**Hand-over after the visit to a sheet-metal works**

The customer moves steel sheet from pallets to a guillotine and upright racks with a crane and two men. He wants one forklift driver to do it from the seat. He needs a vacuum lifting attachment that slides onto the fork tines, picks up a flat sheet, stands it upright, swings it to either side and turns it in its own plane, all under power.

We expect 60 a year, each ordered singly, so there is little tooling money and spares should be few. Works cost should stay under €13,000.

- Payload 500 kg. Sheets 2000 × 1000, 2500 × 1250 and 2500 × 1500 mm, dusty, sometimes oily, gripped up to 100 mm off centre.
- Flat to upright within 60 s. Swing 90° each way and turn to any angle, a quarter turn within 30 s, with the truck leaning up to 5°.
- EN 13155: hold twice the load in every position. He wants that also after one hose has failed. The driver must be warned of low vacuum, and one slip of the hand must not drop a sheet.
- Tines 100 × 40 to 125 × 45 mm, 1200 mm long. Nothing may be taken from the truck's hydraulics or electrics.
- The trucks have 800 kg left at 1.9 m from the fork face. The attachment may weigh 300 kg.
- Empty, it must pass a 2.2 m doorway. Parked on the floor without a stand, it must fit under a rack beam at 0.8 m.
- 24 V, to suit his chargers; 540 W rated for drives and pump together. Ten sheets a shift on one charge.
- Indoors, with grinding dust.

Our works has saws, lathes, mills, laser, press brake, welding and a paint line. Foundries, forges, gear cutters, rubber and plastics moulders, extruders, spring makers and board makers supply us.

The designer's answer:

## What 500 kg asks at each axis

The load is 4905 N. Level, its centre hangs 264 mm ahead of the tilt axis and 680 mm ahead of the swing axis. Upright, it moves out to 769 mm from the swing axis. Head, frame and pads add about 135 kg (estimate).

- Swing ring, worst near 45° of tilt with the load 100 mm forward, so 923 mm out: load, head, frame and housing tip it with about 5.7 kN m.
- Swing drive, truck leaning 5°, at the same tilt: (500 × 0.92 + 135 × 0.74) × 9.81 × sin 5° = 480 N m, some 560 with friction. With the sheet upright and centred it is 440.
- Turning drive, sheet upright and 100 mm off centre: 4905 × 0.1 = 490 N m plus friction.
- Tilt, pads down and load 100 mm forward: 4905 × 0.364 = 1785 N m. Own weight and friction bring it to 2200.

## Choosing the layout

| Choice | Taken | Loses, and why |
|---|---|---|
| Pads | Six, in two circuits of three | Four in two diagonal pairs: after a failure the sheet hangs on a line through its centre and can tip. Three pads enclose the centre. |
| Swing bearing | Slewing ring, 50 mm between its plates | Post with bearings 150 mm apart: 5.7 / 0.15 = 38 kN on each, and 100 mm more height, about 810 mm against 800. |
| Tilt | Two linear actuators beside the housing | The geared ring drive of the other axes: 620 N m, where tilt asks up to 3020. |
| Structure | Welded plate and tube | Castings: patterns to pay off over 60 a year. |

The cost aim also settles the turning joint. It uses the same ring, gearmotor, pinion and shaft as the swing, so there is one set to buy and to stock.

## Holding on when a hose fails

Each pad is 448 × 288 mm over the lip and holds about 7.65 kN at −65 kPa. Six hold 45.9 kN, 9.4 times the load. Upright on dry steel, at a friction of 0.5, they hold 4.7 times.

Each circuit serves the outer two pads of one row and the middle one of the other. Alone, its middle pad carries half of a centred load: 7.65 / 2.45 = 3.1. With the pads in their inner holes and the load 100 mm nearer to that pad, it carries 3.4 kN, which leaves 2.2. A pad of 408 × 208 mm would hold 4.84 kN and leave only 1.4.

The pads span 1788 × 938 mm, inside the 2000 × 1000 sheet. Index holes shift each pad 75 mm either way. Springs let each float 6 mm to find an uneven sheet.

## Drives against loads

| Axis | Needs | Gives | Speed |
|---|---|---|---|
| Swing | 560 N m | 620 | 4°/s |
| Turn | 490 N m + friction | 620 | 4°/s |
| Tilt, pads down | 2200 N m | 2 × 16 kN × 89 mm = 2850 | 2.9°/s |
| Tilt, 45°, load 100 mm forward | 3020 N m | 2 × 16 kN × 160 mm = 5100 | 1.6°/s |

The gearmotor gives 145 N m. The 20:90 teeth make that 145 × 4.5 × 0.95 = 620 N m. Worms do not lock safely, so the motor has a spring-applied brake. The current limit caps the torque at 900 N m.

**Ring.** At 5.7 kN m the most loaded inner screw takes 4 × 5.7 / (12 × 0.172) = 11 kN, and 20 at twice the load. An M10 of class 8.8 is preloaded to about 27 kN; the order must name that class.

**Tilt hinge.** Each pin takes up to 16 kN: 48 MPa on its 28 mm bronze bush, and about 200 MPa bending at the 20 mm seat in the cheek. The shoulder there is drawn sharp: it needs a radius, and the notch must be worked out at twice the load.

**Actuator bars.** At the head, 16 kN acts 56 mm outside the cheek. On 38 mm bar that is 166 MPa. Twice the load, 100 mm forward, brings 21.9 kN and 228 MPa, where S355 of that size yields at 345. Fatigue at the welds is still to be worked out.

## Frame and base

The rails are 60 × 60 × 3 mm tube. With one circuit lost, the pads in their outermost holes and the load 100 mm off centre lengthwise, the nearer rail takes 2.75 kN at 478 mm from the rung: 1.31 kN m, or 112 MPa, and 224 at twice the load, of the tube's 355.

The fork pockets are 152 × 72 mm inside. An M16 screw clamps each tine from below. Plates in the front stop the tines' tips short of the head. The plunger knobs pass 8 mm under the tine screws' heads, which is why those screws are only 45 mm long.

## Pieces, materials and processes

| Pieces | Material | Process, and what it asks |
|---|---|---|
| Pockets, ties, rails, rungs, arms | S355 tube | Sawn square; all but the rails drilled in jigs |
| Deck, floor, head and centre plates | S355 | Laser-cut; ring seats milled after welding, as heat moves them |
| Side plates, cheeks, walls, lugs, holders | S355 | Laser-cut, flat; hinge seats bored after welding |
| Actuator bars | S355 bar | Turned, filleted journals |
| Cover posts | S355 bar | Sawn, drilled, tapped |
| Ring guards | S235 | Laser-cut strip, rolled, welded shut |
| Vacuum tanks, shelf | S235 | Sawn tube; laser-cut, bent ends |
| Switch panel, battery strap, pinion cover | S235 | Laser-cut |
| Lid, battery tray, reducer shims | Stainless 304 | Laser-cut, tray bent; no coat |
| Pinions | 16MnCr5 | Turned, hobbed, case-hardened |
| Pinion shafts, tilt pins | 42CrMo4 | Turned |
| End washers | C45 | Turned |
| Tilt bushes | Phosphor bronze | Turned, pressed in |
| Pad plates | Aluminium 6061-T6 | Laser-cut, milled; 49 kg lighter than six in steel of that thickness |
| Pad seals | Nitrile, for oil | Compression-moulded in a simple tool, 360 a year |
| Pad springs | Spring steel | Coiled |
| Relay board | FR4 | Etched, in a bought sealed box |

Welded steel is powder-coated, with seats and threads masked.

Bought whole: slewing rings, gearmotors, actuators, rotary union, radio, motor driver, pump, valves, switches, gauges and batteries.

## Power, signals and hoses without a line to the truck

Two 12 V 20 Ah batteries in series feed the driver and the pump. The driver runs one axis at a time, so the peak is tilt plus pump: 2 × 240 + 60 = 540 W.

The valves stay as they are without current. Release takes two buttons at once. A buzzer sounds until both circuits pass −65 kPa, and again if either falls short. The stop button cuts the drives but leaves the vacuum on.

No lead crosses the swing axis. The hoses and the turning motor's lead cross the tilt hinge in a slack loop. A rotary union over the ring's bore lets the frame turn without end. Hoses run on through the rungs, then coil over to the outer pads.

## Assembly and service

1. Weld, machine and coat the base, housing, head, frame and holders.
2. Fit the bushes, ring, drive and pinion to the housing, then tanks, controls, pump and batteries. Bolt the ring to the deck.
3. Fit the ring, drive, pinion cover and union to the head, and the frame below.
4. Shim and pin the head, set both actuators to one length and mount them.
5. Clamp the cross arms, slide on the holders with their pads, lay hoses and leads, and test at twice the load.

Four screws free the lid over batteries and controls. Pads come off with their holders once the hose is off, the stop knob out and the plunger drawn.

## Check against the brief

| Target | Verdict |
|---|---|
| 500 kg, 100 mm off centre | Met on paper. Turning leaves 130 N m for friction: to be tested. The ring's moment rating is to be confirmed. |
| Three sheet sizes | Met. On the 2000 × 1000 mm sheet the pads leave 1000 − 894 = 106 mm at each end and, in their inner holes, 500 − 394 = 106 mm at each side, so it can be gripped 100 mm off centre. With the cross arms 95 mm further out, only 11 mm would be left at each end. The price is that 2500 mm sheets reach 356 mm past the pads and sag more. |
| Upright in 60 s | Met: 235 mm / 4.5 mm/s = 52 s |
| Quarter turn in 30 s | Met: 22.5 s |
| Swing 90° each way | Met with the sheet upright, on trucks under 1.5 m wide: a 2500 mm sheet then reaches back beside the truck. A level 2500 mm sheet must first be turned, or its end meets the truck. |
| 5° lean | Met on paper: 560 of 620 N m. The catches asked for below may hang 30 kg more on the frame: 30 × 0.9 × 9.81 × sin 5° = 23 N m, which makes it some 580, to be tested. Hard braking or cornering with the load swung out is not covered. Loads must travel straight ahead, where braking pulls in line with the swing axis. A sprung taper bolt must lock the housing to the deck there, with a lamp to show that it is in; its size follows from the truck's hardest cornering. |
| Twice the load, all pads | Met dry with the load centred: 9.4 flat, 4.7 upright, 4.2 at the worst angle, near 60°. Off centre: to be tested. On oily sheet upright, if oil halves the friction, 9.4 × 0.25 = 2.3, where pads of 408 × 208 mm would give 1.5; the friction is to be tested. Such loads must still be reduced, as a failed hose leaves too little. To carry 500 kg even then, the frame needs powered catches under the sheet's edges that hold at every turn and stay shut without current. As the frame turns without end, they need slip rings at the rotary union; how they pass stack and rack is to be worked out. |
| Twice the load, one hose failed | Missed part tilted, and upright with the load off centre. Flat it is met: 3.1, and 2.2 off centre. Upright and dry, the middle pad takes up to 0.39 of a centred load: 0.5 × 7.65 / 0.39 = 9.8 kN, 2.0 times, but 1.8 off centre. Part tilted it also bears half the pull: 0.5 × 7.65 / √(0.25² + 0.39²) = 8.3 kN, 1.7 times, and 1.5 off centre. A dry sheet stays up on paper; a full load of oily sheet would slip. The catches must make up the rest. |
| Warning and safe release | Met on paper: a 95 dB buzzer sounds while either circuit is short of −65 kPa, and release takes two buttons. How long the tanks hold a load with the pump dead isn't shown: to be tested, and the tanks enlarged if it is too short. |
| Tines | Met if the tine is at least 36 mm thick 494 mm from its tip. Check each truck. |
| Nothing taken from the truck | Met: own batteries and pump |
| 300 kg | Met: 263 kg, estimated |
| 800 kg at 1.9 m (1520 kg m) | Met: 500 × 1.95 + 263 × 1.43 = 1350 kg m, part tilted with the load 100 mm forward. The 37 kg left for open points could make it 1350 + 37 × 1.95 = 1420, to be confirmed by weighing. Sideways tipping with the load swung out: to be checked for each truck |
| 2.2 m doorway | Met: 1.79 m |
| Parked under 0.8 m | Met: 0.71 m over the aerial, but only with the frame turned 90°. Otherwise it can rock or tip. The base needs fold-down legs at its rear that free the tines only once they are down. |
| 24 V, 540 W | Met: 2 × 240 + 60 = 540 W. Whether his chargers suit is open: the socket is fused at 10 A and meant for a 6 A charger, so he must be asked for their current and battery type. |
| Ten sheets a charge | Met on paper: 19 Wh each plus 24 Wh for the radio is 214 of 480 Wh. To be tested on aged batteries. |
| Dust | To be tested. Ring races and board box are sealed, and guards surround the teeth of both rings. The swing ring's sits closer in than the turning ring's, to clear the limit sensors. A screwed cover closes the turning pinion from below, for fingers' sake too. Under the swing pinion only 2 mm are free, so there the deck reaches 67 mm past the ring and closes it. |
| €13,000 | Not costed, which must be done before release. The shared ring drive, welded plate and bought actuators serve it. |

One more weak spot: the actuators alone hold the head. Each holds 24 kN, and twice the load hangs 16.4 kN on it, or 21.9 kN with the load 100 mm forward. If one fails, a single load 100 mm forward puts (1785 + 330) / 0.089 = 23.8 kN on the other, and the catches would take it past 24. Actuators that hold more are needed, with bars and hinge worked out for one alone.

**Open points, not yet in the model that follows**

- Holding up release: edge catches with slip rings, swing bolt, parking legs, stronger actuators, tilt pins with a radius at the shoulder.
- All of them must fit in the 37 kg left, and be costed.

design.py (build123d, millimetres) builds the pieces and their assembly, and ends with product, the parts list, where each made piece names the folder of its shop programs. Its other words: bodies: what moves as one, the first standing still; joins: how the copies of a body hold; joints: a tree, each at 0 in the pose drawn; after: joints that move first; holds_by: the pair that keeps a setting, or hand, or load; loops: pins that close a linkage; couples: gears, screws, belts and cables; cables: drawn only; order: each copy with the way it comes from, and how far; show: about six seconds of the product at work; stands: false if it is held, hung or bolted down; mounted: what a wall, door or bench holds; prop: only held or worked on; part_of: the larger machine; carries: the load of its use; yearly: how many are made in a year; spec: the ratings, loads, sizes and flows of such a product; drives: what moves each axis; tools: tool points with their payload; unit: two parts of one bought reducer or screw. Part 1 of 3:

FILE: design.py
"""Fork-mounted vacuum manipulator for steel sheet: 500 kg, 24 V, powered swing, tilt and rotation."""

from math import acos, atan2, cos, degrees, hypot, pi, radians, sin, tan

from build123d import *

# The rotation axis stands on x = y = 0; the truck is toward +x.

BASE = (Align.CENTER, Align.CENTER, Align.MIN)
HUNG = (Align.CENTER, Align.CENTER, Align.MAX)
PITCH = {3: 0.5, 4: 0.7, 5: 0.8, 6: 1, 8: 1.25, 10: 1.5, 12: 1.75, 16: 2}
CLEAR = {3: 3.4, 4: 4.5, 5: 5.5, 6: 6.6, 8: 9, 10: 11}
TAP_DRILL = {3: 2.5, 4: 3.3, 5: 4.2, 6: 5, 8: 6.8, 10: 8.5, 16: 14}
WASHER_T, WASHER_D = {8: 1.6, 16: 3}, {8: (8.4, 16), 16: (17, 30)}  # ISO 7089
G18, G18_PITCH, G14, G14_PITCH = 9.73, 0.907, 13.16, 1.337  # pipe threads G1/8 and G1/4, ISO 228
SIDES = (-1, 1)

# Work and truck
SHEET = (1500, 2500, 6)
TINE_T = 45  # the pockets take fork tines from 100 x 40 to 125 x 45, ISO 2328 class 3

# Pads and their holders
PAD_W, PAD_L, PAD_R = 288, 448, 84
PAD_X, PAD_T, PAD_INSET = 325, 15, 13
SEAL_T, SEAL_WEB, SEAL_RIM, SEAL_WALL, SQUEEZE = 11, 3, 8, 3, 1.5
LIP_LEAD, LIP_EDGE, LIP_ROOT, LIP_INSETS = 5, 0.8, 7.5, (2.5, 14.5)  # the lip is 2 thick, and meets the sheet 5 before the ribs
SEAL_RIBS, RIB_W, CHANNEL_W = (32, 54, 76, 98, 120), 6, 10  # support ribs, measured in from the lip
PAD_Z = SHEET[2] - SQUEEZE + SEAL_T  # just set down: the vacuum folds the lip further, until the ribs bear
PAD_PORT, PAD_SCREWS, PAD_CHAMFER = 105, (88, 120), 1.5
FOOT_R, FOOT_T, FOOT_NOTCH = 13, 8, 96  # the notches pass the clamps of the cross arms
SHOULDER_D, SHOULDER_L, SHOULDER_THREAD, SHOULDER_HEAD = 12, 25, (10, 16), (18, 8)  # ISO 7379
SEAT_D, SEAT_T = 16, 2  # a hardened ring spreads the shoulder's force on the aluminium, and centres the spring
FOOT_TOP = PAD_Z + PAD_T + SEAT_T + SHOULDER_L
SPRING_D, SPRING_WIRE, SPRING_L, SPRING_FREE, SPRING_COILS = 21, 2.2, SEAT_T + SHOULDER_L - FOOT_T, 21, 2.5
YOKE_W, YOKE_T, BRIDGE_T, HOLDER_L, HOLDER_PLAY = 82, 10, 12, 80, 1.5
PLUNGER_THREAD, PLUNGER_PITCH, PLUNGER_PIN, PLUNGER_H, PLUNGER_STROKE = 12, 1.5, 8, 10, 8
PLUNGER_END = 0.5 - BRIDGE_T
KNOB_D, KNOB_H, KNOB_NECK = 32, 20, 16

# Ladder frame
TUBE, TUBE_WALL, TUBE_R = 60, 3, 6
FRAME_Z = FOOT_TOP + HOLDER_PLAY + TUBE / 2
FRAME_TOP = FRAME_Z + TUBE / 2
ARM_Y, ARM_L, RAIL_X, RUNG_Y = 670, 950, 163, (162, 485)
INDEX_PITCH, INDEX_D, STOP_X = 75, 9.5, 456
INDEX_X = [PAD_X + k * INDEX_PITCH for k in (-1, 0, 1)]
CLAMP, CLAMP_T, CLAMP_BOLTS, VENT = (88, 94), 10, (64, 70), 6
RAIL_L = 2 * (ARM_Y - TUBE / 2 - CLAMP_T)
RUNG_L = 2 * RAIL_X - TUBE
STUB_ROOT = RAIL_X + TUBE / 2
HOSE_HOLE, HOSE_RISE = 12, 10  # the hoses of the two circuits run one above the other
CENTRE_D, CENTRE_T, KEY_HOLE = 308, 12, 22
CENTRE_HOLES = (110, 110)  # hold the frame on the mill

# Slewing joint, the same at swing and rotation
MODULE, RING_TEETH, PINION_TEETH, BACKLASH = 3, 90, 20, 0.2
RING_H, RING_STEP, RING_SEAT, RACE_R, RING_BORE = 54, 10, 21, 104, 144
GEAR_SEAT, INNER_SEAT, SEAT_DEPTH = (260, 192), (200, 140), 2  # recesses that face and centre the rings, milled after welding
PILOT_H, PILOT_PLAY = 4, 0.1
RING_GAP = RING_H - 2 * SEAT_DEPTH
INNER_CIRCLE, OUTER_CIRCLE, RING_SCREWS = 86, 118, 12
TABLE_T = 15
PINION_ANGLE, PINION_W, PINION_DROP = 24, 40, 57
MESH = MODULE * (RING_TEETH + PINION_TEETH) / 2
PINION_X, PINION_Y = MESH * cos(radians(PINION_ANGLE)), MESH * sin(radians(PINION_ANGLE))
PINION_CLOCK = PINION_ANGLE - 180 / PINION_TEETH
REDUCER_Z, REDUCER_FACE, REDUCER_HOLES, SLEEVE_L = 50, 60, (80, 70), 92  # worm reducer size 050
WORM_X, FIRST_Y, MOTOR_RISE, MOTOR_D, MOTOR_X, MOTOR_L, BRAKE_L = -50, -112, 30, 75, -4, 81, 15  # worm reducer size 030
STAGES, WORM_D, WHEEL_D = (30, 20), (15, 23), (44, 76)
SHAFT_D, SHAFT_PLAY, COLLAR_D, COLLAR_HOLE = 25, 0.03, 35, 39  # the collar runs in a wrapped bush, ISO 3547
SLEEVE_Z = REDUCER_Z - SLEEVE_L / 2
SHAFT_ENDS = (1 - PINION_DROP, SLEEVE_Z + SLEEVE_L - 1)
COLLAR = (PINION_W - PINION_DROP, SLEEVE_Z)
KEY_W, KEY_H, KEY_SEAT, KEYWAY_TO = 8, 7, 4, 15.8  # parallel key DIN 6885 A
KEYS = ((36, PINION_W / 2 - PINION_DROP + 0.5), (70, REDUCER_Z))
END_D, END_T, END_THREAD, END_DRILL = 36, 6, 17, 21
BRACKET_W, BRACKET_H, BRACKET_T, BRACKET_HOLE, WALL_T = 104, 100, 10, 10, 8
SHIM, REDUCER_THREAD = (96, 16, 2), 18  # the reducer rides on its shaft, and shims 1 to 3 thick fill the gap to its plate
WALL_X, WINDOW_Y, WINDOW_H, TAIL = 56, (-104, 10), 71, 230

# Head
HEAD_Z = FRAME_TOP + CENTRE_T + RING_GAP + TABLE_T
DRUM_R, DRUM_T, DRUM_H, DRUM_NOSE_R = 160, 3, 54, 42
SWING_GUARD, GUARD_NOTCH = (145, 40, RING_GAP - 3), (32, 24, 10)  # closer in, to clear the limit sensors; the notches pass their leads
COVER_T, COVER_X, COVER_BORE, COVER_POST_D = 2, 150, 316, 10  # closes the drum under the pinion, outside the centre plate
COVER_HOLES = [(160, s * 48) for s in SIDES]
TILT_X, TILT_Z, NOSE_R = 264, 356, 30
CHEEK_Y, CHEEK_T, SIDE_T, CHEEK_X, CHEEK_TOP, EAR_R = 142, 12, 10, (-14, 104), 402, 27
EYE_X, EYE_Z = 103, 425
NOTCH_W, NOTCH_DEPTH = 100, 26
OIL_HOLES, OIL_D = [(-106, s * 20) for s in SIDES], 10  # for a grease tube to the ring under the guard
UNION_D, UNION_FLATS, UNION_FLOAT, UNION_CIRCLE, UNION_H = 44, 36, 2, 37, 62
PIN_D, PIN_SEAT, PIN_HEAD, PIN_HEAD_T, PIN_PLAY, END_PLAY = 28, 20, 44, 6, 0.12, 0.5
TILT_SHIM_D, HEAD_CLEAR = 40, 2  # shims chosen to the welded width set the end play; the pins' heads stand clear
BUSH_D, BUSH_PRESS, BUSH_FLANGE, FLANGE_T = 34, 0.08, 44, 2.5  # pressing closes the bore by half of the pin's play

# Fork base
SWING_X = 680
BASE_X, BASE_W, BASE_TOP = (490, 1030), 650, 273
POCKET_W, POCKET_H, POCKET_WALL, POCKET_R = 160, 80, 4, 8
POCKET_Y, POCKET_L = (BASE_W - POCKET_W) / 2, BASE_X[1] - BASE_X[0]
TIE_W, TIE_L = 50, BASE_W - 2 * POCKET_W
DECK_T, DECK_X, DECK_BORE = 15, (BASE_X[0] + TIE_W, 885), 196  # it reaches back under the pinion, and closes it from below
DECK_HOLES = (230, 280)  # hold the base on the mill, and then drain the deck
CLAMP_SCREW_X, WELD_NUT_H, LOCK_NUT_H = (590, 1000), 13, 8  # the screws stand in the rear pair of plates
TINE_SCREW_L = 45  # it reaches the thinnest tine before its head meets the lock nut, and knobs and hoses pass under it at every swing and rotation
NUT_PLATE, NUT_HOLE = (56, POCKET_W - 2 * POCKET_R, 15), 32  # tapped; it spreads a tine screw's force to the pocket's sides
TINE_STOP = (140, POCKET_H - 2 * POCKET_WALL - END_PLAY, 8)  # keeps the tines' tips out of the head's way
LUG_W, LUG_EYE_Z, LUG_HOLE = 62, 64, 16
POST_D, POST_H, POST_R, POST_Y = 16, 40, 150, 100  # flag for the swing limit sensors, set aside so that they stand clear of the ring's teeth

# Housing
FLOOR_Z = BASE_TOP + RING_GAP + TABLE_T
HOUSING_W, HOUSING_TOP, HOUSING_FRONT, NOSE_TOP = 310, 530, 360, 477
INSIDE_Y = HOUSING_W / 2 - SIDE_T
FRONT_X, REAR_X, FLOOR_X = 368, SWING_X + WALL_X, 360
LID_T, LID_X = 3, (FRONT_X - 2, REAR_X + WALL_T + 2)
LID_TOP, WALL_H = HOUSING_TOP + LID_T, HOUSING_TOP - FLOOR_Z
LID_SCREW_Y = (-115, 115)
HAND_SLOT, HAND_SLOT_Z = (68, 28), 505
LEAD_X, LEAD_Z, LEAD_HOLE = 722, 360, 12
DUCT_Y, DUCT_Z, DUCT_HOLE = 70, 455, 32
RECEIVER, RECEIVER_X, RECEIVER_FOOT, RECEIVER_SPLIT = (140, 145, 78), 533, 17, 52
RECEIVER_RIM, RECEIVER_WINDOW, RECEIVER_WINDOW_AT = (1.5, 7), (84, 20), (4, 30)
RECEIVER_LEAD, GLAND_L = (-55, 44), 14
AERIAL_AT, AERIAL_H, LID_LEAD_AT = (-13, -55), 84, (388, -70)
GAUGE_X, GAUGE_Y, GAUGE_CUT, GAUGE_DEPTH = 672, 100, 36, 26

# Tilt actuators
PIVOT_X, PIVOT_Z, ACTUATOR_Y = 716, 505, 198
BAR_D, BAR_PIN, BAR_PLAY, BAR_FILLET, EYE_W, EYE_D = 38, 25, 0.06, 1.5, 24, 38
BAR_NUT, BAR_PITCH, BAR_THREAD = 16, 1.5, 22
BAR_SHOULDER = ACTUATOR_Y - EYE_W / 2
BAR_WASHER = ACTUATOR_Y + EYE_W / 2 + END_PLAY
CASE_X, CASE_R, CAN_R, CAN_DROP, CAN_END = (-85, -22), 32, 36, 60, -215
CASE_SCREWS, CASE_THREAD = ((0, -CAN_DROP), (-19, -30), (19, -30), (0, -82)), 10
GUIDE, GUIDE_END, CAP_L, ROD_D, ROD_L, SOCKET_L = 44, -333, 23, 28, 343, 10
REACH = hypot(PIVOT_X - EYE_X, PIVOT_Z - EYE_Z)
SLOPE = degrees(atan2(PIVOT_Z - EYE_Z, PIVOT_X - EYE_X))

# Inside the housing; what stands on the floor keeps 7 from the walls, for their welds
BATTERY, BATTERY_X, BATTERY_Y = (77, 181, 167), (425, 511), -44  # 12 V 20 Ah
STRAP, STRAP_SCREWS = (100, 124, 3), 90
TRAY_T, TRAY_BEND, TRAY_PLAY, TRAY_LIP = 2, 2, 1.6, (110, 20)
TRAY = (BATTERY_X[1] - BATTERY_X[0] + BATTERY[0] + TRAY_PLAY, BATTERY[1] + TRAY_PLAY)
BATTERY_Z = FLOOR_Z + TRAY_T
TANK, TANK_X, TANK_Y, TANK_Z = (80, 100), (595, 677), (-104, 64), 60  # 1.2 litres each
TANK_END_T, TANK_BEND, TANK_FOOT_W, TANK_FEET, TANK_TOE = 3, 3, 36, (19, 43), 9
TANK_PORTS, BOSS_D, BOSS_L, PORT_D = {"valve": (-26, 30), "switch": (26, 30), "check": (26, 66)}, 16, 10, 8
PUMP_AT, PUMP_FEET, MOUNT_H = (462, 85), (140, 54), 10
SHELF, SHELF_Y, SHELF_Z = (120, 128, 4), -50, FLOOR_Z + TANK_Z + TANK[1] / 2
BOX, BOX_AT, BOX_WALL, BOX_POSTS = (124, 156, 47.5), (625, -60), 2.5, (113, 145)
BOARD, BOARD_Y, BOARD_HOLES, SPACER_H = (112, 118, 1.6), -67, (102, 80), 8
BOX_Z = SHELF_Z + SHELF[2]
BOARD_Z = BOX_Z + BOX_WALL + SPACER_H
# The sockets on the board, and the thickness of their leads
EDGE_PLUGS = {"receiver": (-33, 59, 7), "pump": (-11, 59, 4), "battery": (8, 59, 5), "drives": (38, 59, 8)}
TOP_PLUGS = {"stop": (-48, -4, 4), "meter": (-41, -16, 3), "valve A": (-25, -4, 4), "gauge A": (-17, -16, 3), "switch A": (-4, -4, 3),
             "valve B": (6, -16, 4), "gauge B": (20, -4, 3), "switch B": (27, -16, 3), "signals": (44, -16, 4)}
REAR_PLUGS = {"buzzer": (46, -52, 3), "limits": (46, -28, 3)}
PLUGS, POLES = {**EDGE_PLUGS, **TOP_PLUGS, **REAR_PLUGS}, {"battery": (-3.6, 3.6), "limits": (-2.5, 2.5)}
PEG_D, PEG_PITCH, PEG_Y = 3, 10.7, 54.4  # the pegs of the receiver's socket
PLUG_H, EDGE_ENTRY, TOP_ENTRY = 12, 4, 27  # above the board
DRIVER, DRIVER_AT, DRIVER_SCREWS = (96, 66, 24), (638, 480), (80, 52)
BUZZER_Y, BUZZER_Z, BUZZER_EARS = -119, 389, 66
SENSOR, SENSOR_SCREWS, SENSOR_SINK, SENSOR_LEAD = (40, 24, 8), 28, 2.5, (45, 134)
SENSOR_Y = (HOUSING_W - SENSOR[1]) / 2
PANEL, PANEL_MID, PANEL_WINDOW, PANEL_SCREWS = (124, 96, 3), (441, 390), (98, 80), (112, 60)
DEVICES, DEVICE_DEPTH = {"stop": (-24, 22), "main": (24, 22), "inlet": (-24, -22), "meter": (24, -22)}, 35
PANEL_THREAD, PANEL_HOLE, PANEL_KEY, NECK_L = 22, 22.5, (3.2, 13), 12  # keyed 22 mm panel holes, IEC 60947-5-1


def grid(a, b):
    return [(i * a / 2, j * b / 2) for i in SIDES for j in SIDES]


def circle(radius, count, start=0):
    return [(radius * cos(radians(start + 360 * k / count)), radius * sin(radians(start + 360 * k / count))) for k in range(count)]


INNER_HOLES = circle(INNER_CIRCLE, RING_SCREWS)
OUTER_HOLES = circle(OUTER_CIRCLE, RING_SCREWS, 180 / RING_SCREWS)
UNION_HOLES = circle(UNION_CIRCLE, 4, 45)
STRAP_AT = (sum(BATTERY_X) / 2, BATTERY_Y)
STRAP_HOLES = [(STRAP_AT[0], STRAP_AT[1] + s * STRAP_SCREWS / 2) for s in SIDES]
TANK_HOLES = [(x, y + s * foot) for x in TANK_X for s, y, foot in zip(SIDES, TANK_Y, TANK_FEET)]
PUMP_HOLES = [(PUMP_AT[0] + x, PUMP_AT[1] + y) for x, y in grid(*PUMP_FEET)]
SENSORS = [(SWING_X + POST_D / 2 + s * POST_Y, s * SENSOR_Y) for s in SIDES]  # each meets the post's edge at 90 degrees
SENSOR_HOLES = [(x + k * SENSOR_SCREWS / 2, y) for x, y in SENSORS for k in SIDES]
SENSOR_LEADS = [(SWING_X + s * SENSOR_LEAD[0], s * SENSOR_LEAD[1]) for s in SIDES]
FLOOR_TAPS = {size: [(x - SWING_X, y) for x, y in holes] for size, holes in ((8, STRAP_HOLES), (6, TANK_HOLES), (4, PUMP_HOLES + SENSOR_HOLES))}
FLOOR_LEADS, FLOOR_LEAD_D = [(x - SWING_X, y) for x, y in SENSOR_LEADS], 9
SHELF_TAPS = [(x, y + BOARD_Y - SHELF_Y) for x, y in grid(*BOARD_HOLES)]
PANEL_TAPS = [(PANEL_MID[0] + x - TILT_X, PANEL_MID[1] + z - TILT_Z) for x, z in grid(*PANEL_SCREWS)]
DRIVER_HOLES = [(DRIVER_AT[0] + x - TILT_X, DRIVER_AT[1] + z - TILT_Z) for x, z in grid(*DRIVER_SCREWS)]
BUZZER_HOLES = [(BUZZER_Y, BUZZER_Z + s * BUZZER_EARS / 2 - FLOOR_Z) for s in SIDES]
LID_HOLES = [(x + WALL_T / 2, y) for x in (FRONT_X, REAR_X) for y in LID_SCREW_Y]
LID_TAP, LID_DRILL = 10, 13


# ---------------------------------------------------------------- shared features


def drill(diameter, places, plane=Plane.XY, depth=None):
    """Holes square to a plane: through all, or blind behind it."""
    with Locations(*[plane * Pos(*place) for place in places]):
        if depth:
            Cylinder(diameter / 2, depth, align=HUNG, mode=Mode.SUBTRACT)
        else:
            Hole(diameter / 2)


def blind_tap(size, places, plane, thread_depth, drill_depth):
    drill(size, places, plane, thread_depth)
    drill(TAP_DRILL[size], places, plane, drill_depth)


def turned(profile):
    """The half section of a round piece, from (radius, z) corners."""
    with BuildSketch(Plane.XZ) as half:
        Polygon(*profile, align=None)
    return half.sketch


def box_section(width, height, wall, corner, plane):
    with BuildSketch(plane) as section:
        RectangleRounded(width, height, corner)
        RectangleRounded(width - 2 * wall, height - 2 * wall, corner - wall, mode=Mode.SUBTRACT)
    return section.sketch


def gear_outline(teeth, thinning):
    """Involute spur teeth, 20 degrees, the first on +x."""
    angle, pitch = radians(20), MODULE * teeth / 2
    base, root, tip = pitch * cos(angle), pitch - 1.25 * MODULE, pitch + MODULE
    half = lambda r: (pi / 2 - thinning / MODULE) / teeth + tan(angle) - angle - tan(acos(min(base / r, 1))) + acos(min(base / r, 1))
    at = lambda r, a: (r * cos(a), r * sin(a))
    start = max(base, root)
    radii = [start + (tip - start) * f for f in (0, 0.12, 0.35, 0.65, 1)]
    with BuildSketch() as outline:
        with BuildLine():
            for k in range(teeth):
                middle, step = 2 * pi * k / teeth, 2 * pi / teeth
                for s in SIDES:
                    Spline(*[at(r, middle + s * half(r)) for r in radii])
                    if start > root:
                        Line(at(root, middle + s * half(start)), at(start, middle + s * half(start)))
                ThreePointArc(at(tip, middle - half(tip)), at(tip, middle), at(tip, middle + half(tip)))
                ThreePointArc(at(root, middle + half(start)), at(root, middle + step / 2), at(root, middle + step - half(start)))
        make_face()
    return outline.sketch


def cut_keyway(z, length):
    with Locations((0, 0, z)):
        Box(KEYWAY_TO, KEY_W, length, align=(Align.MIN, Align.CENTER, Align.MIN), mode=Mode.SUBTRACT)


def cut_seat(diameters, plane):
    """The ring-shaped recess for a slewing ring."""
    with BuildSketch(plane) as seat:
        Circle(diameters[0] / 2)
        Circle(diameters[1] / 2, mode=Mode.SUBTRACT)
    extrude(seat.sketch, -SEAT_DEPTH, mode=Mode.SUBTRACT)


def cut_joint_holes():
    """The inner ring's seat and tapped holes, and the seat of the pinion's bush."""
    cut_seat(INNER_SEAT, Plane((0, 0, -TABLE_T), z_dir=(0, 0, -1)))
    drill(10, INNER_HOLES)
    drill(COLLAR_HOLE, [(PINION_X, PINION_Y)])


def wall_outline(width, height, window):
    with BuildSketch() as outline:
        Rectangle(width, height, align=(Align.CENTER, Align.MIN))
        if window:
            with Locations((sum(WINDOW_Y) / 2, 0)):
                RectangleRounded(WINDOW_Y[1] - WINDOW_Y[0], 2 * WINDOW_H, 6, mode=Mode.SUBTRACT)
    return outline.sketch


# ---------------------------------------------------------------- fork base


def make_pocket():
    with BuildPart() as pocket:
        extrude(box_section(POCKET_W, POCKET_H, POCKET_WALL, POCKET_R, Plane.YZ), POCKET_L)
        drill(NUT_HOLE, [(x - BASE_X[0], 0) for x in CLAMP_SCREW_X], depth=POCKET_H)
    return pocket.part


def make_nut_plate():
    with BuildPart() as plate:
        Box(*NUT_PLATE, align=BASE)
        drill(16, [(0, 0)])
    return plate.part


def make_tine_stop():
    with BuildPart() as stop:
        Box(*TINE_STOP, align=(Align.CENTER, Align.MIN, Align.MIN))
    return stop.part


def make_tie():
    with BuildPart() as tie:
        extrude(box_section(TIE_W, POCKET_H, TUBE_WALL, TUBE_R, Plane.YZ), TIE_L / 2, both=True)
        drill(VENT, [(0, 0)], depth=POCKET_H)
    return tie.part


def make_deck():
    with BuildPart() as deck:
        with Locations((sum(DECK_X) / 2 - SWING_X, 0)):
            Box(DECK_X[1] - DECK_X[0], TIE_L, DECK_T, align=HUNG)
        cut_seat(GEAR_SEAT, Plane.XY)
        drill(CLEAR[10], OUTER_HOLES + grid(*DECK_HOLES))
        drill(DECK_BORE, [(0, 0)])  # leaves the inner ring's screws open to a key
    return deck.part


def make_lug():
    with BuildPart() as lug:
        with BuildSketch():
            Rectangle(LUG_W, LUG_EYE_Z, align=(Align.CENTER, Align.MIN))
            with Locations((0, LUG_EYE_Z)):
                Circle(LUG_W / 2)
                Circle(LUG_HOLE / 2, mode=Mode.SUBTRACT)
        extrude(amount=SIDE_T)
    return lug.part


def make_limit_post():
    with BuildPart() as post:
        Cylinder(POST_D / 2, POST_H, align=BASE)
    return post.part


# ---------------------------------------------------------------- slewing joints


def make_ring_gear():
    pilot = (GEAR_SEAT[0] - PILOT_PLAY) / 2
    with BuildPart() as ring:
        revolve(turned([(0, 0), (pilot - 0.5, 0), (pilot, 0.5), (pilot, PILOT_H), (0, PILOT_H)]), Axis.Z)
        extrude(Pos(0, 0, PILOT_H) * gear_outline(RING_TEETH, BACKLASH), RING_H - RING_STEP - PILOT_H)
        drill(2 * RACE_R, [(0, 0)])
        with Locations((0, 0, RING_H / 2)):
            Torus(RACE_R, 7.1, mode=Mode.SUBTRACT)
        drill(10, OUTER_HOLES, Plane.XY.offset(26), 26)
    return ring.part


def make_inner_ring():
    bore, race, pilot, step = RING_BORE / 2, RACE_R - 0.1, (INNER_SEAT[0] - PILOT_PLAY) / 2, RING_H - PILOT_H
    with BuildPart() as ring:
        revolve(turned([(bore, RING_STEP), (race, RING_STEP), (race, step), (pilot, step), (pilot, RING_H - 0.5), (pilot - 0.5, RING_H), (bore, RING_H)]), Axis.Z)
        with Locations((0, 0, RING_H / 2)):
            Torus(RACE_R, 7)  # the row of balls
        drill(CLEAR[10], INNER_HOLES)
        drill(17.5, INNER_HOLES, Plane.XY.offset(RING_SEAT), RING_SEAT)
    return ring.part


def make_pinion():
    with BuildPart() as pinion:
        extrude(gear_outline(PINION_TEETH, BACKLASH), PINION_W)
        drill(SHAFT_D, [(0, 0)])
        chamfer([e for e in pinion.edges().filter_by(GeomType.CIRCLE) if e.radius == SHAFT_D / 2], 1)
        cut_keyway(0, PINION_W)
    return pinion.part


def make_pinion_shaft():
    r, collar, (low, high) = (SHAFT_D - SHAFT_PLAY) / 2, (COLLAR_D - SHAFT_PLAY) / 2, SHAFT_ENDS
    with BuildPart() as shaft:
        revolve(turned([(0, low), (r - 1, low), (r, low + 1), (r, COLLAR[0]), (collar, COLLAR[0]), (collar, COLLAR[1] - 1), (collar - 1, COLLAR[1]), (r, COLLAR[1]), (r, high - 1), (r - 1, high), (0, high)]), Axis.Z)
        with BuildSketch(Plane.YZ.offset(SHAFT_D / 2 - KEY_SEAT)):
            for length, z in KEYS:
                with Locations((0, z)):
                    SlotOverall(length, KEY_W, rotation=90)
        extrude(amount=KEY_H, mode=Mode.SUBTRACT)
        for z, way in ((low, -1), (high, 1)):
            blind_tap(8, [(0, 0)], Plane((0, 0, z), z_dir=(0, 0, way)), END_THREAD, END_DRILL)
    return shaft.part


def make_pinion_bush():
    bore, r = COLLAR_D / 2, COLLAR_HOLE / 2
    with BuildPart() as bush:
        revolve(turned([(bore + 0.4, -TABLE_T), (r, -TABLE_T), (r, -1.2), (r - 0.5, 0), (bore, 0), (bore, 0.4 - TABLE_T)]), Axis.Z)
    return bush.part


def make_key(length):
    with BuildPart() as key:
        with BuildSketch(Plane.YZ.offset(SHAFT_D / 2 - KEY_SEAT)):
            SlotOverall(length, KEY_W, rotation=90)
        extrude(amount=KEY_H)
    return key.part


def make_end_washer():
    sink = 9 - CLEAR[8] / 2
    with BuildPart() as washer:
        revolve(turned([(CLEAR[8] / 2, 0), (END_D / 2, 0), (END_D / 2, END_T - 1), (END_D / 2 - 1, END_T), (9, END_T), (CLEAR[8] / 2, END_T - sink)]), Axis.Z)
    return washer.part


def make_reducer_plate():
    with BuildPart() as plate:
        with BuildSketch() as outline:
            Rectangle(BRACKET_W, BRACKET_H, align=(Align.CENTER, Align.MIN))
            fillet(outline.vertices().group_by(Axis.Y)[-1], 12)
        extrude(amount=BRACKET_T)
        drill(BRACKET_HOLE, [(y, REDUCER_Z + z) for y, z in grid(*REDUCER_HOLES)])
    return plate.part


def make_reducer_shim():
    with BuildPart() as shim:
        Box(*SHIM, align=BASE)
        drill(BRACKET_HOLE, [(s * REDUCER_HOLES[0] / 2, 0) for s in SIDES])
    return shim.part


MIDDLE_AXIS = Location(Plane((WORM_X, 0, 0), x_dir=(1, 0, 0), z_dir=(0, 1, 0)))
MOTOR_AXIS = Location(Plane((MOTOR_X, FIRST_Y, MOTOR_RISE), x_dir=(0, 1, 0), z_dir=(1, 0, 0)))


def make_reducer_shaft(play=0):
    """The first stage's wheel and the second stage's worm on one shaft, without their teeth."""
    steps = ((17, FIRST_Y - 22, 50), (WHEEL_D[0], FIRST_Y - 7, FIRST_Y + 7), (WORM_D[1], -22, 22))
    return make_stepped(*[(d + 2 * play, low - play, high + play) for d, low, high in steps])


def make_armature(play=0):
    """The motor's shaft with its windings and commutator, and the first worm."""
    worm = WORM_X - MOTOR_X
    steps = ((11, worm - 28, MOTOR_L + BRAKE_L - 4), (WORM_D[0], worm - 13, worm + 13), (46, 8, 60), (24, 60, 73))
    return make_stepped(*[(d + 2 * play, low - play, high + play) for d, low, high in steps])


def make_reducer():
    """Two worm stages in series; the origin is the middle of the hollow output."""
    with BuildPart() as reducer:
        with Locations((-10, 0, 0)):
            Box(2 * (REDUCER_FACE + 10), 120, 86)
        fillet(reducer.edges().filter_by(Axis.Y).group_by(Axis.X)[0], 22)
        with BuildSketch(Plane.XY.offset(39), Plane.XY.offset(-43)):
            with Locations((3, 0)):
                RectangleRounded(98, 104, 12)
            Circle(36, mode=Mode.SUBTRACT)
        extrude(amount=4, mode=Mode.SUBTRACT)
        Cylinder(30, SLEEVE_L - 2)
        drill(40.2, [(0, 0)])
        with Locations(Plane.XZ * Pos(WORM_X, 0, 60)):
            Cylinder(34, 24, align=BASE)
        with Locations((WORM_X, FIRST_Y, 8)):
            Box(68, 56, 96)
        fillet(reducer.edges().filter_by(Axis.X).group_by(Axis.Z)[-1], 14)
        with Locations(Plane.XZ * Pos(WORM_X, 0, 28 - FIRST_Y)):
            Cylinder(29, 4, align=BASE)
            Cylinder(15, 7, align=BASE)
        with BuildSketch(Plane.XZ.offset(28 - FIRST_Y)):
            with Locations((WORM_X, 44)):
                with GridLocations(14, 1, 4, 1):
                    Rectangle(8, 18)
        extrude(amount=-4, mode=Mode.SUBTRACT)
        with Locations(Plane.YZ * Pos(FIRST_Y, MOTOR_RISE, MOTOR_X)):
            Cylinder(40, 8, align=HUNG)
            Cylinder(24, 14, align=HUNG)
        drill(8, grid(*REDUCER_HOLES), Plane.YZ.offset(REDUCER_FACE), REDUCER_THREAD)
        add(make_stepped((WHEEL_D[1] + 6, -14, 14)), mode=Mode.SUBTRACT)
        with Locations(MIDDLE_AXIS):
            add(make_reducer_shaft(0.1), mode=Mode.SUBTRACT)
        with Locations(MOTOR_AXIS):
            add(make_armature(0.1), mode=Mode.SUBTRACT)
    return reducer.part


def make_reducer_sleeve():
    with BuildPart() as sleeve:
        Cylinder(20, SLEEVE_L)
        Cylinder(WHEEL_D[1] / 2, 27.8)
        drill(SHAFT_D, [(0, 0)])
        cut_keyway(-SLEEVE_L / 2, SLEEVE_L)
    return sleeve.part


def make_motor():
    r = MOTOR_D / 2
    with BuildPart() as motor:
        revolve(turned([(0, 0), (r, 0), (r, MOTOR_L - 1), (r - 1, MOTOR_L), (0, MOTOR_L)]), Axis.Z)
        with Locations(Plane.YZ * Pos(0, 48, 0)):
            Cylinder(3.5, MOTOR_D + 3)
        add(make_armature(0.1), mode=Mode.SUBTRACT)
        add(make_stepped((47, 6, MOTOR_L - 6)), mode=Mode.SUBTRACT)
    return motor.part


def make_motor_brake():
    """Springs put it on, and current takes it off."""
    r, end = MOTOR_D / 2, MOTOR_L + BRAKE_L
    with BuildPart() as brake:
        revolve(turned([(0, MOTOR_L), (r - 1, MOTOR_L), (r, MOTOR_L + 1), (r, end - 2), (r - 2, end), (17, end), (14, end + 4), (0, end + 4)]), Axis.Z)
        with Locations((0, 0, end)):
            with PolarLocations(28, 2, 45):
                Cylinder(4, 2, align=BASE)
        add(make_armature(0.1), mode=Mode.SUBTRACT)
    return brake.part


# ---------------------------------------------------------------- housing


def make_floor():
    with BuildPart() as floor:
        with BuildSketch() as outline:
            with Locations((FLOOR_X - SWING_X, 0)):
                Rectangle(SWING_X + TAIL - FLOOR_X, HOUSING_W, align=(Align.MIN, Align.CENTER))
            fillet(outline.vertices().group_by(Axis.X)[-1], 6)
        extrude(amount=-TABLE_T)
        cut_joint_holes()
        for size, places in FLOOR_TAPS.items():
            drill(size, places)
        drill(FLOOR_LEAD_D, FLOOR_LEADS)
    return floor.part


def make_side_plate(panel=False):
    """The origin is the tilt axis."""
    at = lambda x, z: (x - TILT_X, z - TILT_Z)
    rear, corner = REAR_X + WALL_T, at(HOUSING_FRONT, NOSE_TOP)
    touch = atan2(corner[1], corner[0]) + acos(NOSE_R / hypot(*corner))
    tangent = (NOSE_R * cos(touch), NOSE_R * sin(touch))
    with BuildPart() as side:
        with BuildSketch():
            with BuildLine():
                Polyline((0, -NOSE_R), at(FLOOR_X, TILT_Z - NOSE_R), at(FLOOR_X, FLOOR_Z), at(rear, FLOOR_Z), at(rear, HOUSING_TOP), at(HOUSING_FRONT, HOUSING_TOP), corner, tangent)
                ThreePointArc(tangent, (-NOSE_R, 0), (0, -NOSE_R))
            make_face()
        extrude(amount=SIDE_T)
        drill(BUSH_D, [(0, 0)])
        drill(BAR_D + 0.3, [at(PIVOT_X, PIVOT_Z)])
        drill(LEAD_HOLE, [at(LEAD_X, LEAD_Z)])
        if panel:
            with BuildSketch():
                with Locations(at(*PANEL_MID)):
                    RectangleRounded(*PANEL_WINDOW, 10)
            extrude(amount=SIDE_T, mode=Mode.SUBTRACT)
            drill(4, PANEL_TAPS)
            drill(CLEAR[4], DRIVER_HOLES)
    return side.part


def make_panel_side():
    return make_side_plate(panel=True)


def make_switch_panel():
    with BuildPart() as panel:
        with BuildSketch():
            RectangleRounded(*PANEL[:2], 6)
            with Locations(*DEVICES.values()):
                Circle(PANEL_HOLE / 2, mode=Mode.SUBTRACT)
                Rectangle(*PANEL_KEY, align=(Align.CENTER, Align.MIN), mode=Mode.SUBTRACT)
        extrude(amount=PANEL[2])
        drill(CLEAR[4], grid(*PANEL_SCREWS))
    return panel.part


def cut_lid_taps():
    blind_tap(4, [(y, -WALL_T / 2) for y in LID_SCREW_Y], Plane((0, WALL_H, 0), x_dir=(1, 0, 0), z_dir=(0, 1, 0)), LID_TAP, LID_DRILL)


def make_front_wall():
    with BuildPart() as wall:
        extrude(wall_outline(2 * INSIDE_Y, WALL_H, False), WALL_T)
        drill(DUCT_HOLE, [(DUCT_Y, DUCT_Z - FLOOR_Z)])
        cut_lid_taps()
    return wall.part


def make_rear_wall():
    with BuildPart() as wall:
        extrude(wall_outline(2 * INSIDE_Y, WALL_H, True), WALL_T)
        with BuildSketch():
            with Locations((0, HAND_SLOT_Z - FLOOR_Z)):
                SlotOverall(*HAND_SLOT)
        extrude(amount=WALL_T, mode=Mode.SUBTRACT)
        drill(CLEAR[4], BUZZER_HOLES)
        cut_lid_taps()
    return wall.part


def make_lid():
    """It lies on the walls and side plates all round; the origin is under the receiver."""
    with BuildPart() as lid:
        with BuildSketch():
            with Locations((sum(LID_X) / 2 - RECEIVER_X, 0)):
                RectangleRounded(LID_X[1] - LID_X[0], HOUSING_W, 3)
        extrude(amount=LID_T)
        with BuildSketch():
            with Locations(*[(GAUGE_X - RECEIVER_X, s * GAUGE_Y) for s in SIDES]):
                Rectangle(GAUGE_CUT, GAUGE_CUT)
        extrude(amount=LID_T, mode=Mode.SUBTRACT)
        drill(CLEAR[4], [(x - RECEIVER_X, y) for x, y in LID_HOLES])
        drill(CLEAR[10], [(0, 0)])
        drill(LEAD_HOLE + 4, [(LID_LEAD_AT[0] - RECEIVER_X, LID_LEAD_AT[1])])
    return lid.part


def make_pivot_bar():
    r, end = (BAR_PIN - BAR_PLAY) / 2, BAR_WASHER + BAR_THREAD
    half = [(BAR_D / 2, BAR_SHOULDER - 1), (BAR_D / 2 - 1, BAR_SHOULDER), (r, BAR_SHOULDER), (r, BAR_WASHER - 0.3), (r - 0.3, BAR_WASHER), (BAR_NUT / 2, BAR_WASHER), (BAR_NUT / 2, end - 1.5), (BAR_NUT / 2 - 1.5, end), (0, end)]
    with BuildPart() as bar:
        revolve(turned([(x, -z) for x, z in reversed(half)] + half), Axis.Z)
        fillet([e for e in bar.edges().filter_by(GeomType.CIRCLE) if abs(e.radius - r) + abs(abs(e.arc_center.Z) - BAR_SHOULDER) < 0.01], BAR_FILLET)
    return bar.part


def make_bush():
    r, bore = (BUSH_D + BUSH_PRESS) / 2, PIN_D / 2
    with BuildPart() as bush:
        revolve(turned([(bore, -FLANGE_T), (BUSH_FLANGE / 2, -FLANGE_T), (BUSH_FLANGE / 2, 0), (r, 0), (r, SIDE_T - 1), (r - 0.4, SIDE_T), (bore + 0.5, SIDE_T), (bore, SIDE_T - 0.5)]), Axis.Z)
    return bush.part


JOURNAL_L, SEAT_L = HOUSING_W / 2 + FLANGE_T + HEAD_CLEAR - CHEEK_Y, CHEEK_T - END_PLAY
TILT_SHIM_T = INSIDE_Y - CHEEK_Y - END_PLAY / 2
PIN_TAPS = (7.5, 15.5)  # for the nipple and the end screw
GREASE_D, GREASE_Z = 3, INSIDE_Y + SIDE_T / 2 - CHEEK_Y


def make_tilt_pin():
    """The origin is the shoulder that bears on the cheek."""
    r, seat, top = (PIN_D - PIN_PLAY) / 2, (PIN_SEAT - SHAFT_PLAY) / 2, JOURNAL_L + PIN_HEAD_T
    with BuildPart() as pin:
        revolve(turned([(0, -SEAT_L), (seat - 1, -SEAT_L), (seat, 1 - SEAT_L), (seat, 0), (r - 0.5, 0), (r, 0.5), (r, JOURNAL_L), (PIN_HEAD / 2, JOURNAL_L), (PIN_HEAD / 2, top - 1), (PIN_HEAD / 2 - 1, top), (0, top)]), Axis.Z)
        for z, way, depth in zip((top, -SEAT_L), (1, -1), PIN_TAPS):
            blind_tap(8, [(0, 0)], Plane((0, 0, z), z_dir=(0, 0, way)), depth, top + SEAT_L)
        drill(GREASE_D, [(0, GREASE_Z)], Plane.YZ.offset(PIN_D / 2), PIN_D / 2)
    return pin.part


def make_battery_tray():
    with BuildPart() as tray:
        Box(TRAY[0] - 2 * TRAY_BEND, TRAY[1] - 2 * TRAY_BEND, TRAY_T, align=BASE)
        for plane, inside in zip((Plane.XZ, Plane.YZ), TRAY):
            with BuildSketch(plane):
                with Locations((0, TRAY_LIP[1])):
                    RectangleRounded(inside + 2 * TRAY_T, 2 * TRAY_LIP[1], TRAY_BEND + TRAY_T)
                    RectangleRounded(inside, 2 * (TRAY_LIP[1] - TRAY_T), TRAY_BEND, mode=Mode.SUBTRACT)
                    Rectangle(2 * inside, 2 * TRAY_LIP[1], align=(Align.CENTER, Align.MIN), mode=Mode.SUBTRACT)
            extrude(amount=TRAY_LIP[0] / 2, both=True)
        drill(CLEAR[8], [(0, s * STRAP_SCREWS / 2) for s in SIDES])
    return tray.part


def make_battery_strap():
    with BuildPart() as strap:
        with BuildSketch():
            RectangleRounded(*STRAP[:2], 8)
        extrude(amount=STRAP[2])
        drill(CLEAR[8], [(0, s * STRAP_SCREWS / 2) for s in SIDES])
    return strap.part


def make_tank_tube():
    with BuildPart() as tube:
        extrude(box_section(*TANK, TUBE_WALL, TUBE_R, Plane.YZ), TANK_Y[1] - TANK_Y[0])
    return tube.part


def make_tank_end(foot=TANK_FEET[0], ports=()):
    """Stands on z = 0 with the tube's face on y = 0 and its foot toward +y."""
    with BuildPart() as end:
        with BuildSketch(Plane.YZ) as section:
            Rectangle(foot + TANK_TOE, TANK_Z, align=Align.MIN)
            with Locations((TANK_END_T, TANK_END_T)):
                Rectangle(foot + TANK_TOE, TANK_Z, align=Align.MIN, mode=Mode.SUBTRACT)
            for corner, radius in ((TANK_END_T, TANK_BEND), (0, TANK_BEND + TANK_END_T)):
                fillet(section.vertices().sort_by_distance((corner, corner, 0))[0], radius)
        extrude(amount=TANK_FOOT_W / 2, both=True)
        with BuildSketch(Plane.XZ):
            with Locations((0, TANK_Z)):
                RectangleRounded(*TANK, TUBE_R)
        extrude(amount=-TANK_END_T)
        drill(CLEAR[6], [(0, foot)])
        if ports:
            drill(PORT_D, ports, Plane.XZ)
    return end.part


def make_tank_port_end():
    return make_tank_end(TANK_FEET[1], TANK_PORTS.values())


def make_shelf():
    with BuildPart() as shelf:
        with BuildSketch():
            RectangleRounded(*SHELF[:2], 5)
        extrude(amount=SHELF[2])
        drill(3, SHELF_TAPS)
    return shelf.part


def make_relay_board():
    with BuildPart() as board:
        Box(*BOARD, align=BASE)
        drill(3.2, grid(*BOARD_HOLES))
        drill(PEG_D, [(PLUGS["receiver"][0] + s * PEG_PITCH / 2, PEG_Y) for s in SIDES])
    return board.part


# ---------------------------------------------------------------- head


def make_head_plate():
    with BuildPart() as plate:
        with BuildSketch() as outline:
            Rectangle(TAIL, 2 * CHEEK_Y, align=(Align.MIN, Align.CENTER))
            fillet(outline.vertices().group_by(Axis.X)[-1], 6)
            Circle(DRUM_R)
        extrude(amount=-TABLE_T)
        cut_joint_holes()
        drill(UNION_D + 4, [(0, 0)])
        drill(5, UNION_HOLES)
        drill(OIL_D, OIL_HOLES)
    return plate.part


def drum_outline(big, small):
    a = acos((big - small) / MESH)
    on_big = [(big * cos(a), s * big * sin(a)) for s in SIDES]
    on_small = [(MESH + small * cos(a), s * small * sin(a)) for s in SIDES]
    with BuildSketch() as outline:
        with BuildLine():
            ThreePointArc(on_big[0], (-big, 0), on_big[1])
            ThreePointArc(on_small[0], (MESH + small, 0), on_small[1])
            for ends in zip(on_big, on_small):
                Line(*ends)
        make_face()
    return outline.sketch


def make_drum(big=DRUM_R, small=DRUM_NOSE_R, height=DRUM_H):
    """The guard round ring and pinion; the pinion lies toward +x."""
    with BuildPart() as drum:
        extrude(drum_outline(big, small), height)
        extrude(drum_outline(big - DRUM_T, small - DRUM_T), height, mode=Mode.SUBTRACT)
    return drum.part


def make_swing_guard():
    with BuildPart() as guard:
        add(make_drum(*SWING_GUARD))
        with Locations(*[Rot(0, 0, -PINION_ANGLE) * Pos(s * (SENSOR_LEAD[0] + 7), s * SENSOR_LEAD[1], SWING_GUARD[2]) for s in SIDES]):
            Box(*GUARD_NOTCH, align=HUNG, mode=Mode.SUBTRACT)
    return guard.part


def make_pinion_cover():
    """Lies inside the drum's lower edge, under the pinion."""
    inset = DRUM_T + 0.5
    with BuildPart() as cover:
        extrude(drum_outline(DRUM_R - inset, DRUM_NOSE_R - inset), COVER_T)
        with Locations((COVER_X, 0, 0)):
            Box(2 * DRUM_R, 2 * DRUM_R, COVER_T, align=(Align.MAX, Align.CENTER, Align.MIN), mode=Mode.SUBTRACT)
        drill(COVER_BORE, [(0, 0)])
        drill(CLEAR[4], COVER_HOLES)
    return cover.part


def make_cover_post():
    with BuildPart() as post:
        Cylinder(COVER_POST_D / 2, DRUM_H - COVER_T, align=HUNG)
        blind_tap(4, [(0, 0)], Plane((0, 0, COVER_T - DRUM_H), z_dir=(0, 0, -1)), LID_TAP, LID_DRILL)
    return post.part


def make_cheek():
    """The origin is the tilt axis."""
    at = lambda x, z: (x - TILT_X, z - TILT_Z)
    front, rear = CHEEK_X
    with BuildPart() as cheek:
        with BuildSketch() as outline:
            with BuildLine():
                Polyline((0, -NOSE_R), at(rear, TILT_Z - NOSE_R), at(rear, HEAD_Z), at(front, HEAD_Z), at(front, CHEEK_TOP), at(EYE_X - EAR_R, CHEEK_TOP), at(EYE_X - EAR_R, EYE_Z))
                ThreePointArc(at(EYE_X - EAR_R, EYE_Z), at(EYE_X, EYE_Z + EAR_R), at(EYE_X + EAR_R, EYE_Z))
                Polyline(at(EYE_X + EAR_R, EYE_Z), at(EYE_X + EAR_R, TILT_Z + NOSE_R), (0, NOSE_R))
                ThreePointArc((0, NOSE_R), (NOSE_R, 0), (0, -NOSE_R))
            make_face()
            for x, z, radius in ((rear, TILT_Z - NOSE_R, 14), (front, CHEEK_TOP, 14), (EYE_X - EAR_R, CHEEK_TOP, 14), (EYE_X + EAR_R, TILT_Z + NOSE_R, 32)):
                fillet(outline.vertices().sort_by_distance((*at(x, z), 0))[0], radius)
        extrude(amount=CHEEK_T)
        drill(PIN_SEAT, [(0, 0)])
        drill(BAR_D + 0.3, [at(EYE_X, EYE_Z)])
    return cheek.part


def make_head_wall():
    height = CHEEK_TOP - HEAD_Z
    with BuildPart() as wall:
        extrude(wall_outline(2 * (CHEEK_Y - CHEEK_T), height, True), WALL_T)
        with BuildSketch():
            with Locations((0, height + 4)):
                SlotOverall(NOTCH_W, 2 * (NOTCH_DEPTH + 4))
        extrude(amount=WALL_T, mode=Mode.SUBTRACT)
    return wall.part


# ---------------------------------------------------------------- frame and pads


def frame_tube(start):
    return box_section(TUBE, TUBE, TUBE_WALL, TUBE_R, Plane.YZ.offset(start))


def cut_index_holes(sides, origin=0):
    top = Plane.XY.offset(TUBE / 2)
    drill(INDEX_D, [(s * x - origin, 0) for s in sides for x in INDEX_X], top, TUBE / 2)
    drill(CLEAR[6], [(s * STOP_X - origin, 0) for s in sides], top, TUBE / 2)


def make_rail():
    with BuildPart() as rail:
        extrude(frame_tube(-RAIL_L / 2), RAIL_L)
    return rail.part


def make_rung():
    with BuildPart() as rung:
        extrude(frame_tube(-RUNG_L / 2), RUNG_L)
        drill(HOSE_HOLE, [(0, s * HOSE_RISE) for s in SIDES], Plane.XZ)
    return rung.part


def make_cross_arm():
    with BuildPart() as arm:
        extrude(frame_tube(-ARM_L / 2), ARM_L)
        cut_index_holes(SIDES)
    return arm.part


def make_stub_arm():
    with BuildPart() as arm:
        extrude(frame_tube(0), ARM_L / 2 - STUB_ROOT)
        cut_index_holes([1], STUB_ROOT)
    return arm.part


def make_clamp_plate(hole=CLEAR[8], vent=0):
    with BuildPart() as plate:
        with BuildSketch():
            RectangleRounded(*CLAMP, 12)
        extrude(amount=CLAMP_T)
        drill(hole, grid(*CLAMP_BOLTS))
        if vent:
            drill(vent, [(0, 0)])
    return plate.part


def make_rail_end():
    return make_clamp_plate(8, VENT)


def make_centre_plate():
    with BuildPart() as plate:
        Cylinder(CENTRE_D / 2, CENTRE_T, align=BASE)
        with BuildSketch():
            Circle((UNION_D + UNION_FLOAT) / 2)
            Rectangle(2 * UNION_D, UNION_FLATS + UNION_FLOAT, mode=Mode.INTERSECT)
        extrude(amount=CENTRE_T, mode=Mode.SUBTRACT)
        cut_seat(GEAR_SEAT, Plane.XY.offset(CENTRE_T))
        drill(CLEAR[10], OUTER_HOLES + grid(*CENTRE_HOLES))
        drill(KEY_HOLE, circle(INNER_CIRCLE, 2))  # the inner ring's screws pass over these
    return plate.part


def make_holder_foot():
    with BuildPart() as foot:
        with BuildSketch():
            RectangleRounded(*[size + 2 * FOOT_R for size in PAD_SCREWS], FOOT_R)
            with GridLocations(2 * HOLDER_L, 1, 2, 1):
                RectangleRounded(HOLDER_L, FOOT_NOTCH, 4, mode=Mode.SUBTRACT)
        extrude(amount=FOOT_T)
        drill(SHOULDER_D + 0.5, grid(*PAD_SCREWS))
    return foot.part


def make_holder_yoke():
    opening = TUBE + HOLDER_PLAY
    with BuildPart() as yoke:
        with BuildSketch() as outline:
            Rectangle(YOKE_W, opening + BRIDGE_T, align=(Align.CENTER, Align.MIN))
            fillet(outline.vertices().group_by(Axis.Y)[-1], 3)
            RectangleRounded(opening, 2 * opening, 5, mode=Mode.SUBTRACT)
        extrude(amount=YOKE_T)
    return yoke.part


def make_holder_bridge():
    with BuildPart() as bridge:
        Box(HOLDER_L - 2 * YOKE_T, YOKE_W, BRIDGE_T, align=BASE)
        drill(PLUNGER_THREAD, [(0, 0)])
    return bridge.part


def pad_outline(inset, z=0):
    with BuildSketch(Plane.XY.offset(z)) as outline:
        RectangleRounded(PAD_W - 2 * inset, PAD_L - 2 * inset, max(PAD_R - inset, 4))
    return outline.sketch


def make_pad_plate():
    with BuildPart() as plate:
        extrude(pad_outline(PAD_INSET), PAD_T)
        chamfer(plate.edges().group_by(Axis.Z)[-1], PAD_CHAMFER)
        drill(SHOULDER_THREAD[0], grid(*PAD_SCREWS))  # tapped; the seal's web shuts them from below
        drill(G14, [(0, PAD_PORT)])
    return plate.part


def make_pad_seal():
    """A thin flared lip, a ribbed face with crossing air channels, and a rim that grips the plate's edge."""
    rim, web = PAD_INSET - SEAL_WALL, SEAL_T - SEAL_WEB
    with BuildPart() as seal:
        extrude(pad_outline(0), LIP_EDGE)
        loft([pad_outline(0, LIP_EDGE), pad_outline(rim, LIP_ROOT)], ruled=True)
        extrude(pad_outline(rim, LIP_ROOT), SEAL_T + SEAL_RIM - LIP_ROOT)
        extrude(pad_outline(PAD_INSET, SEAL_T), SEAL_RIM, mode=Mode.SUBTRACT)
        loft([pad_outline(LIP_INSETS[0]), pad_outline(LIP_INSETS[1], web)], ruled=True, mode=Mode.SUBTRACT)
        with BuildSketch(Plane.XY.offset(LIP_LEAD)):
            for inset in SEAL_RIBS:
                add(pad_outline(inset - RIB_W))
                add(pad_outline(inset), mode=Mode.SUBTRACT)
            Rectangle(CHANNEL_W, PAD_L, mode=Mode.SUBTRACT)
            Rectangle(PAD_W, CHANNEL_W, mode=Mode.SUBTRACT)
        extrude(amount=web - LIP_LEAD)
        drill(16, [(0, PAD_PORT)])
    return seal.part


def make_pad_spring():
    with BuildPart() as spring:
        Cylinder(SPRING_D / 2, SPRING_L, align=BASE)
        drill(SPRING_D - 2 * SPRING_WIRE, [(0, 0)])
    return spring.part


# ---------------------------------------------------------------- bought units


def make_stepped(*steps, bore=0):
    """A round or hexagonal bought part from (size, from z, to z[, "hex"]) steps."""
    with BuildPart() as part:
        for size, low, high, *is_hex in steps:
            with BuildSketch(Plane.XY.offset(low)):
                RegularPolygon(size / 2, 6, major_radius=False) if is_hex else Circle(size / 2)
            extrude(amount=high - low)
        if bore:
            drill(bore, [(0, 0)])
    return part.part


def make_socket_screw(profile, key, top, depth):
    with BuildPart() as screw:
        revolve(turned(profile), Axis.Z)
        with BuildSketch(Plane.XY.offset(top)):
            RegularPolygon(key / 2, 6, major_radius=False)
        extrude(amount=-depth, mode=Mode.SUBTRACT)
    return screw.part


def make_cap_screw(d, length):
    head, key = {3: (5.5, 2.5), 4: (7, 3), 5: (8.5, 4), 6: (10, 5), 8: (13, 6), 10: (16, 8)}[d]
    return make_socket_screw([(0, -length), (d / 2, -length), (d / 2, 0), (head / 2, 0), (head / 2, d), (0, d)], key, d, 0.55 * d)

def make_sunk_screw(d, length):
    head = 1.12 * d
    return make_socket_screw([(0, -length), (d / 2, -length), (d / 2, d / 2 - head), (head, 0), (0, 0)], 0.6 * d, 0, 0.44 * d)


def make_button_screw(length):
    return make_socket_screw([(0, -length), (2, -length), (2, 0), (3.8, 0), (3.4, 0.9), (1.6, 2.2), (0, 2.2)], 2.5, 2.2, 1.3)


def make_washer(d):
    return make_stepped((WASHER_D[d][1], 0, WASHER_T[d]), bore=WASHER_D[d][0])


def make_shoulder_screw():
    r, neck, tip, (head, top) = SHOULDER_D / 2, SHOULDER_THREAD[0] / 2, -SHOULDER_L - SHOULDER_THREAD[1], SHOULDER_HEAD
    return make_socket_screw([(0, tip), (neck, tip), (neck, -SHOULDER_L), (r, -SHOULDER_L), (r, 0), (head / 2, 0), (head / 2, top), (0, top)], 6, top, 5)


def make_star_knob(stud_d, stud_l):
    with BuildPart() as knob:
        revolve(turned([(0, 0), (KNOB_NECK / 2, 0), (KNOB_NECK / 2, 12.5), (KNOB_D / 2, 14.5), (KNOB_D / 2, KNOB_H - 1.5), (KNOB_D / 2 - 2, KNOB_H), (0, KNOB_H)]), Axis.Z)
        drill(9, circle(KNOB_D / 2 + 2, 7))
        Cylinder(stud_d / 2, stud_l, align=HUNG)
    return knob.part


ELBOW_Z, ELBOW_RISE, ELBOW_L = 17, 20, 58


def make_pad_elbow():
    """Swivel elbow with a kink guard, which points toward +x."""
    with BuildPart() as elbow:
        add(make_stepped((G14, -9, 0), (17, 0, 6, "hex"), (12, 6, ELBOW_Z + 6)))
        with Locations(Pos(0, 0, ELBOW_Z) * Rot(0, 90 - ELBOW_RISE, 0)):
            add(make_stepped((10, 0, 24), (15, 24, 38, "hex"), (12, 38, ELBOW_L)))
            Cylinder(3, ELBOW_L, align=BASE, mode=Mode.SUBTRACT)
        drill(6, [(0, 0)], Plane.XY.offset(ELBOW_Z), ELBOW_Z + 9)
    return elbow.part


BEND_Z, BEND_L, BEND_STEM = 16, 22, 12


def make_hose_elbow():
    with BuildPart() as elbow:
        add(make_stepped((HOSE_D + 1.6, -BEND_STEM, 0), (14, 0, BEND_Z)))
        with Locations(Plane.YZ * Pos(0, BEND_Z, 0)):
            add(make_stepped((15, -8, BEND_L)))
            add(make_stepped((HOSE_D, -3, BEND_L)), mode=Mode.SUBTRACT)
        drill(5, [(0, 0)], Plane.XY.offset(BEND_Z), BEND_Z + BEND_STEM)
    return elbow.part


UNION_FOOT = FRAME_Z - 2 * HOSE_RISE


def make_union_body():
    with BuildPart() as body:
        add(make_stepped((90, 0, 8), (56, 8, UNION_H)))
        with Locations(*[(0, s * 14, UNION_H) for s in SIDES]):
            Cylinder(7, 10, align=BASE)
        drill(30.1, [(0, 0)], Plane.XY.offset(UNION_H - 12), UNION_H)
        drill(38.1, [(0, 0)], Plane.XY.offset(20.1), 8.2)
        drill(CLEAR[5], UNION_HOLES)
    return body.part


def make_union_spindle():
    """Two flats take its drive from the centre plate."""
    low = UNION_FOOT - HEAD_Z
    with BuildPart() as spindle:
        add(make_stepped((UNION_D, low, -0.1), (30, -0.1, UNION_H - 12.1), (38, 12, 20)))
        with Locations(*[(0, s * (UNION_FLATS / 2 + 5), low) for s in SIDES]):
            Box(UNION_D, 10, FRAME_TOP + CENTRE_T + 5 - UNION_FOOT, align=BASE, mode=Mode.SUBTRACT)
    return spindle.part
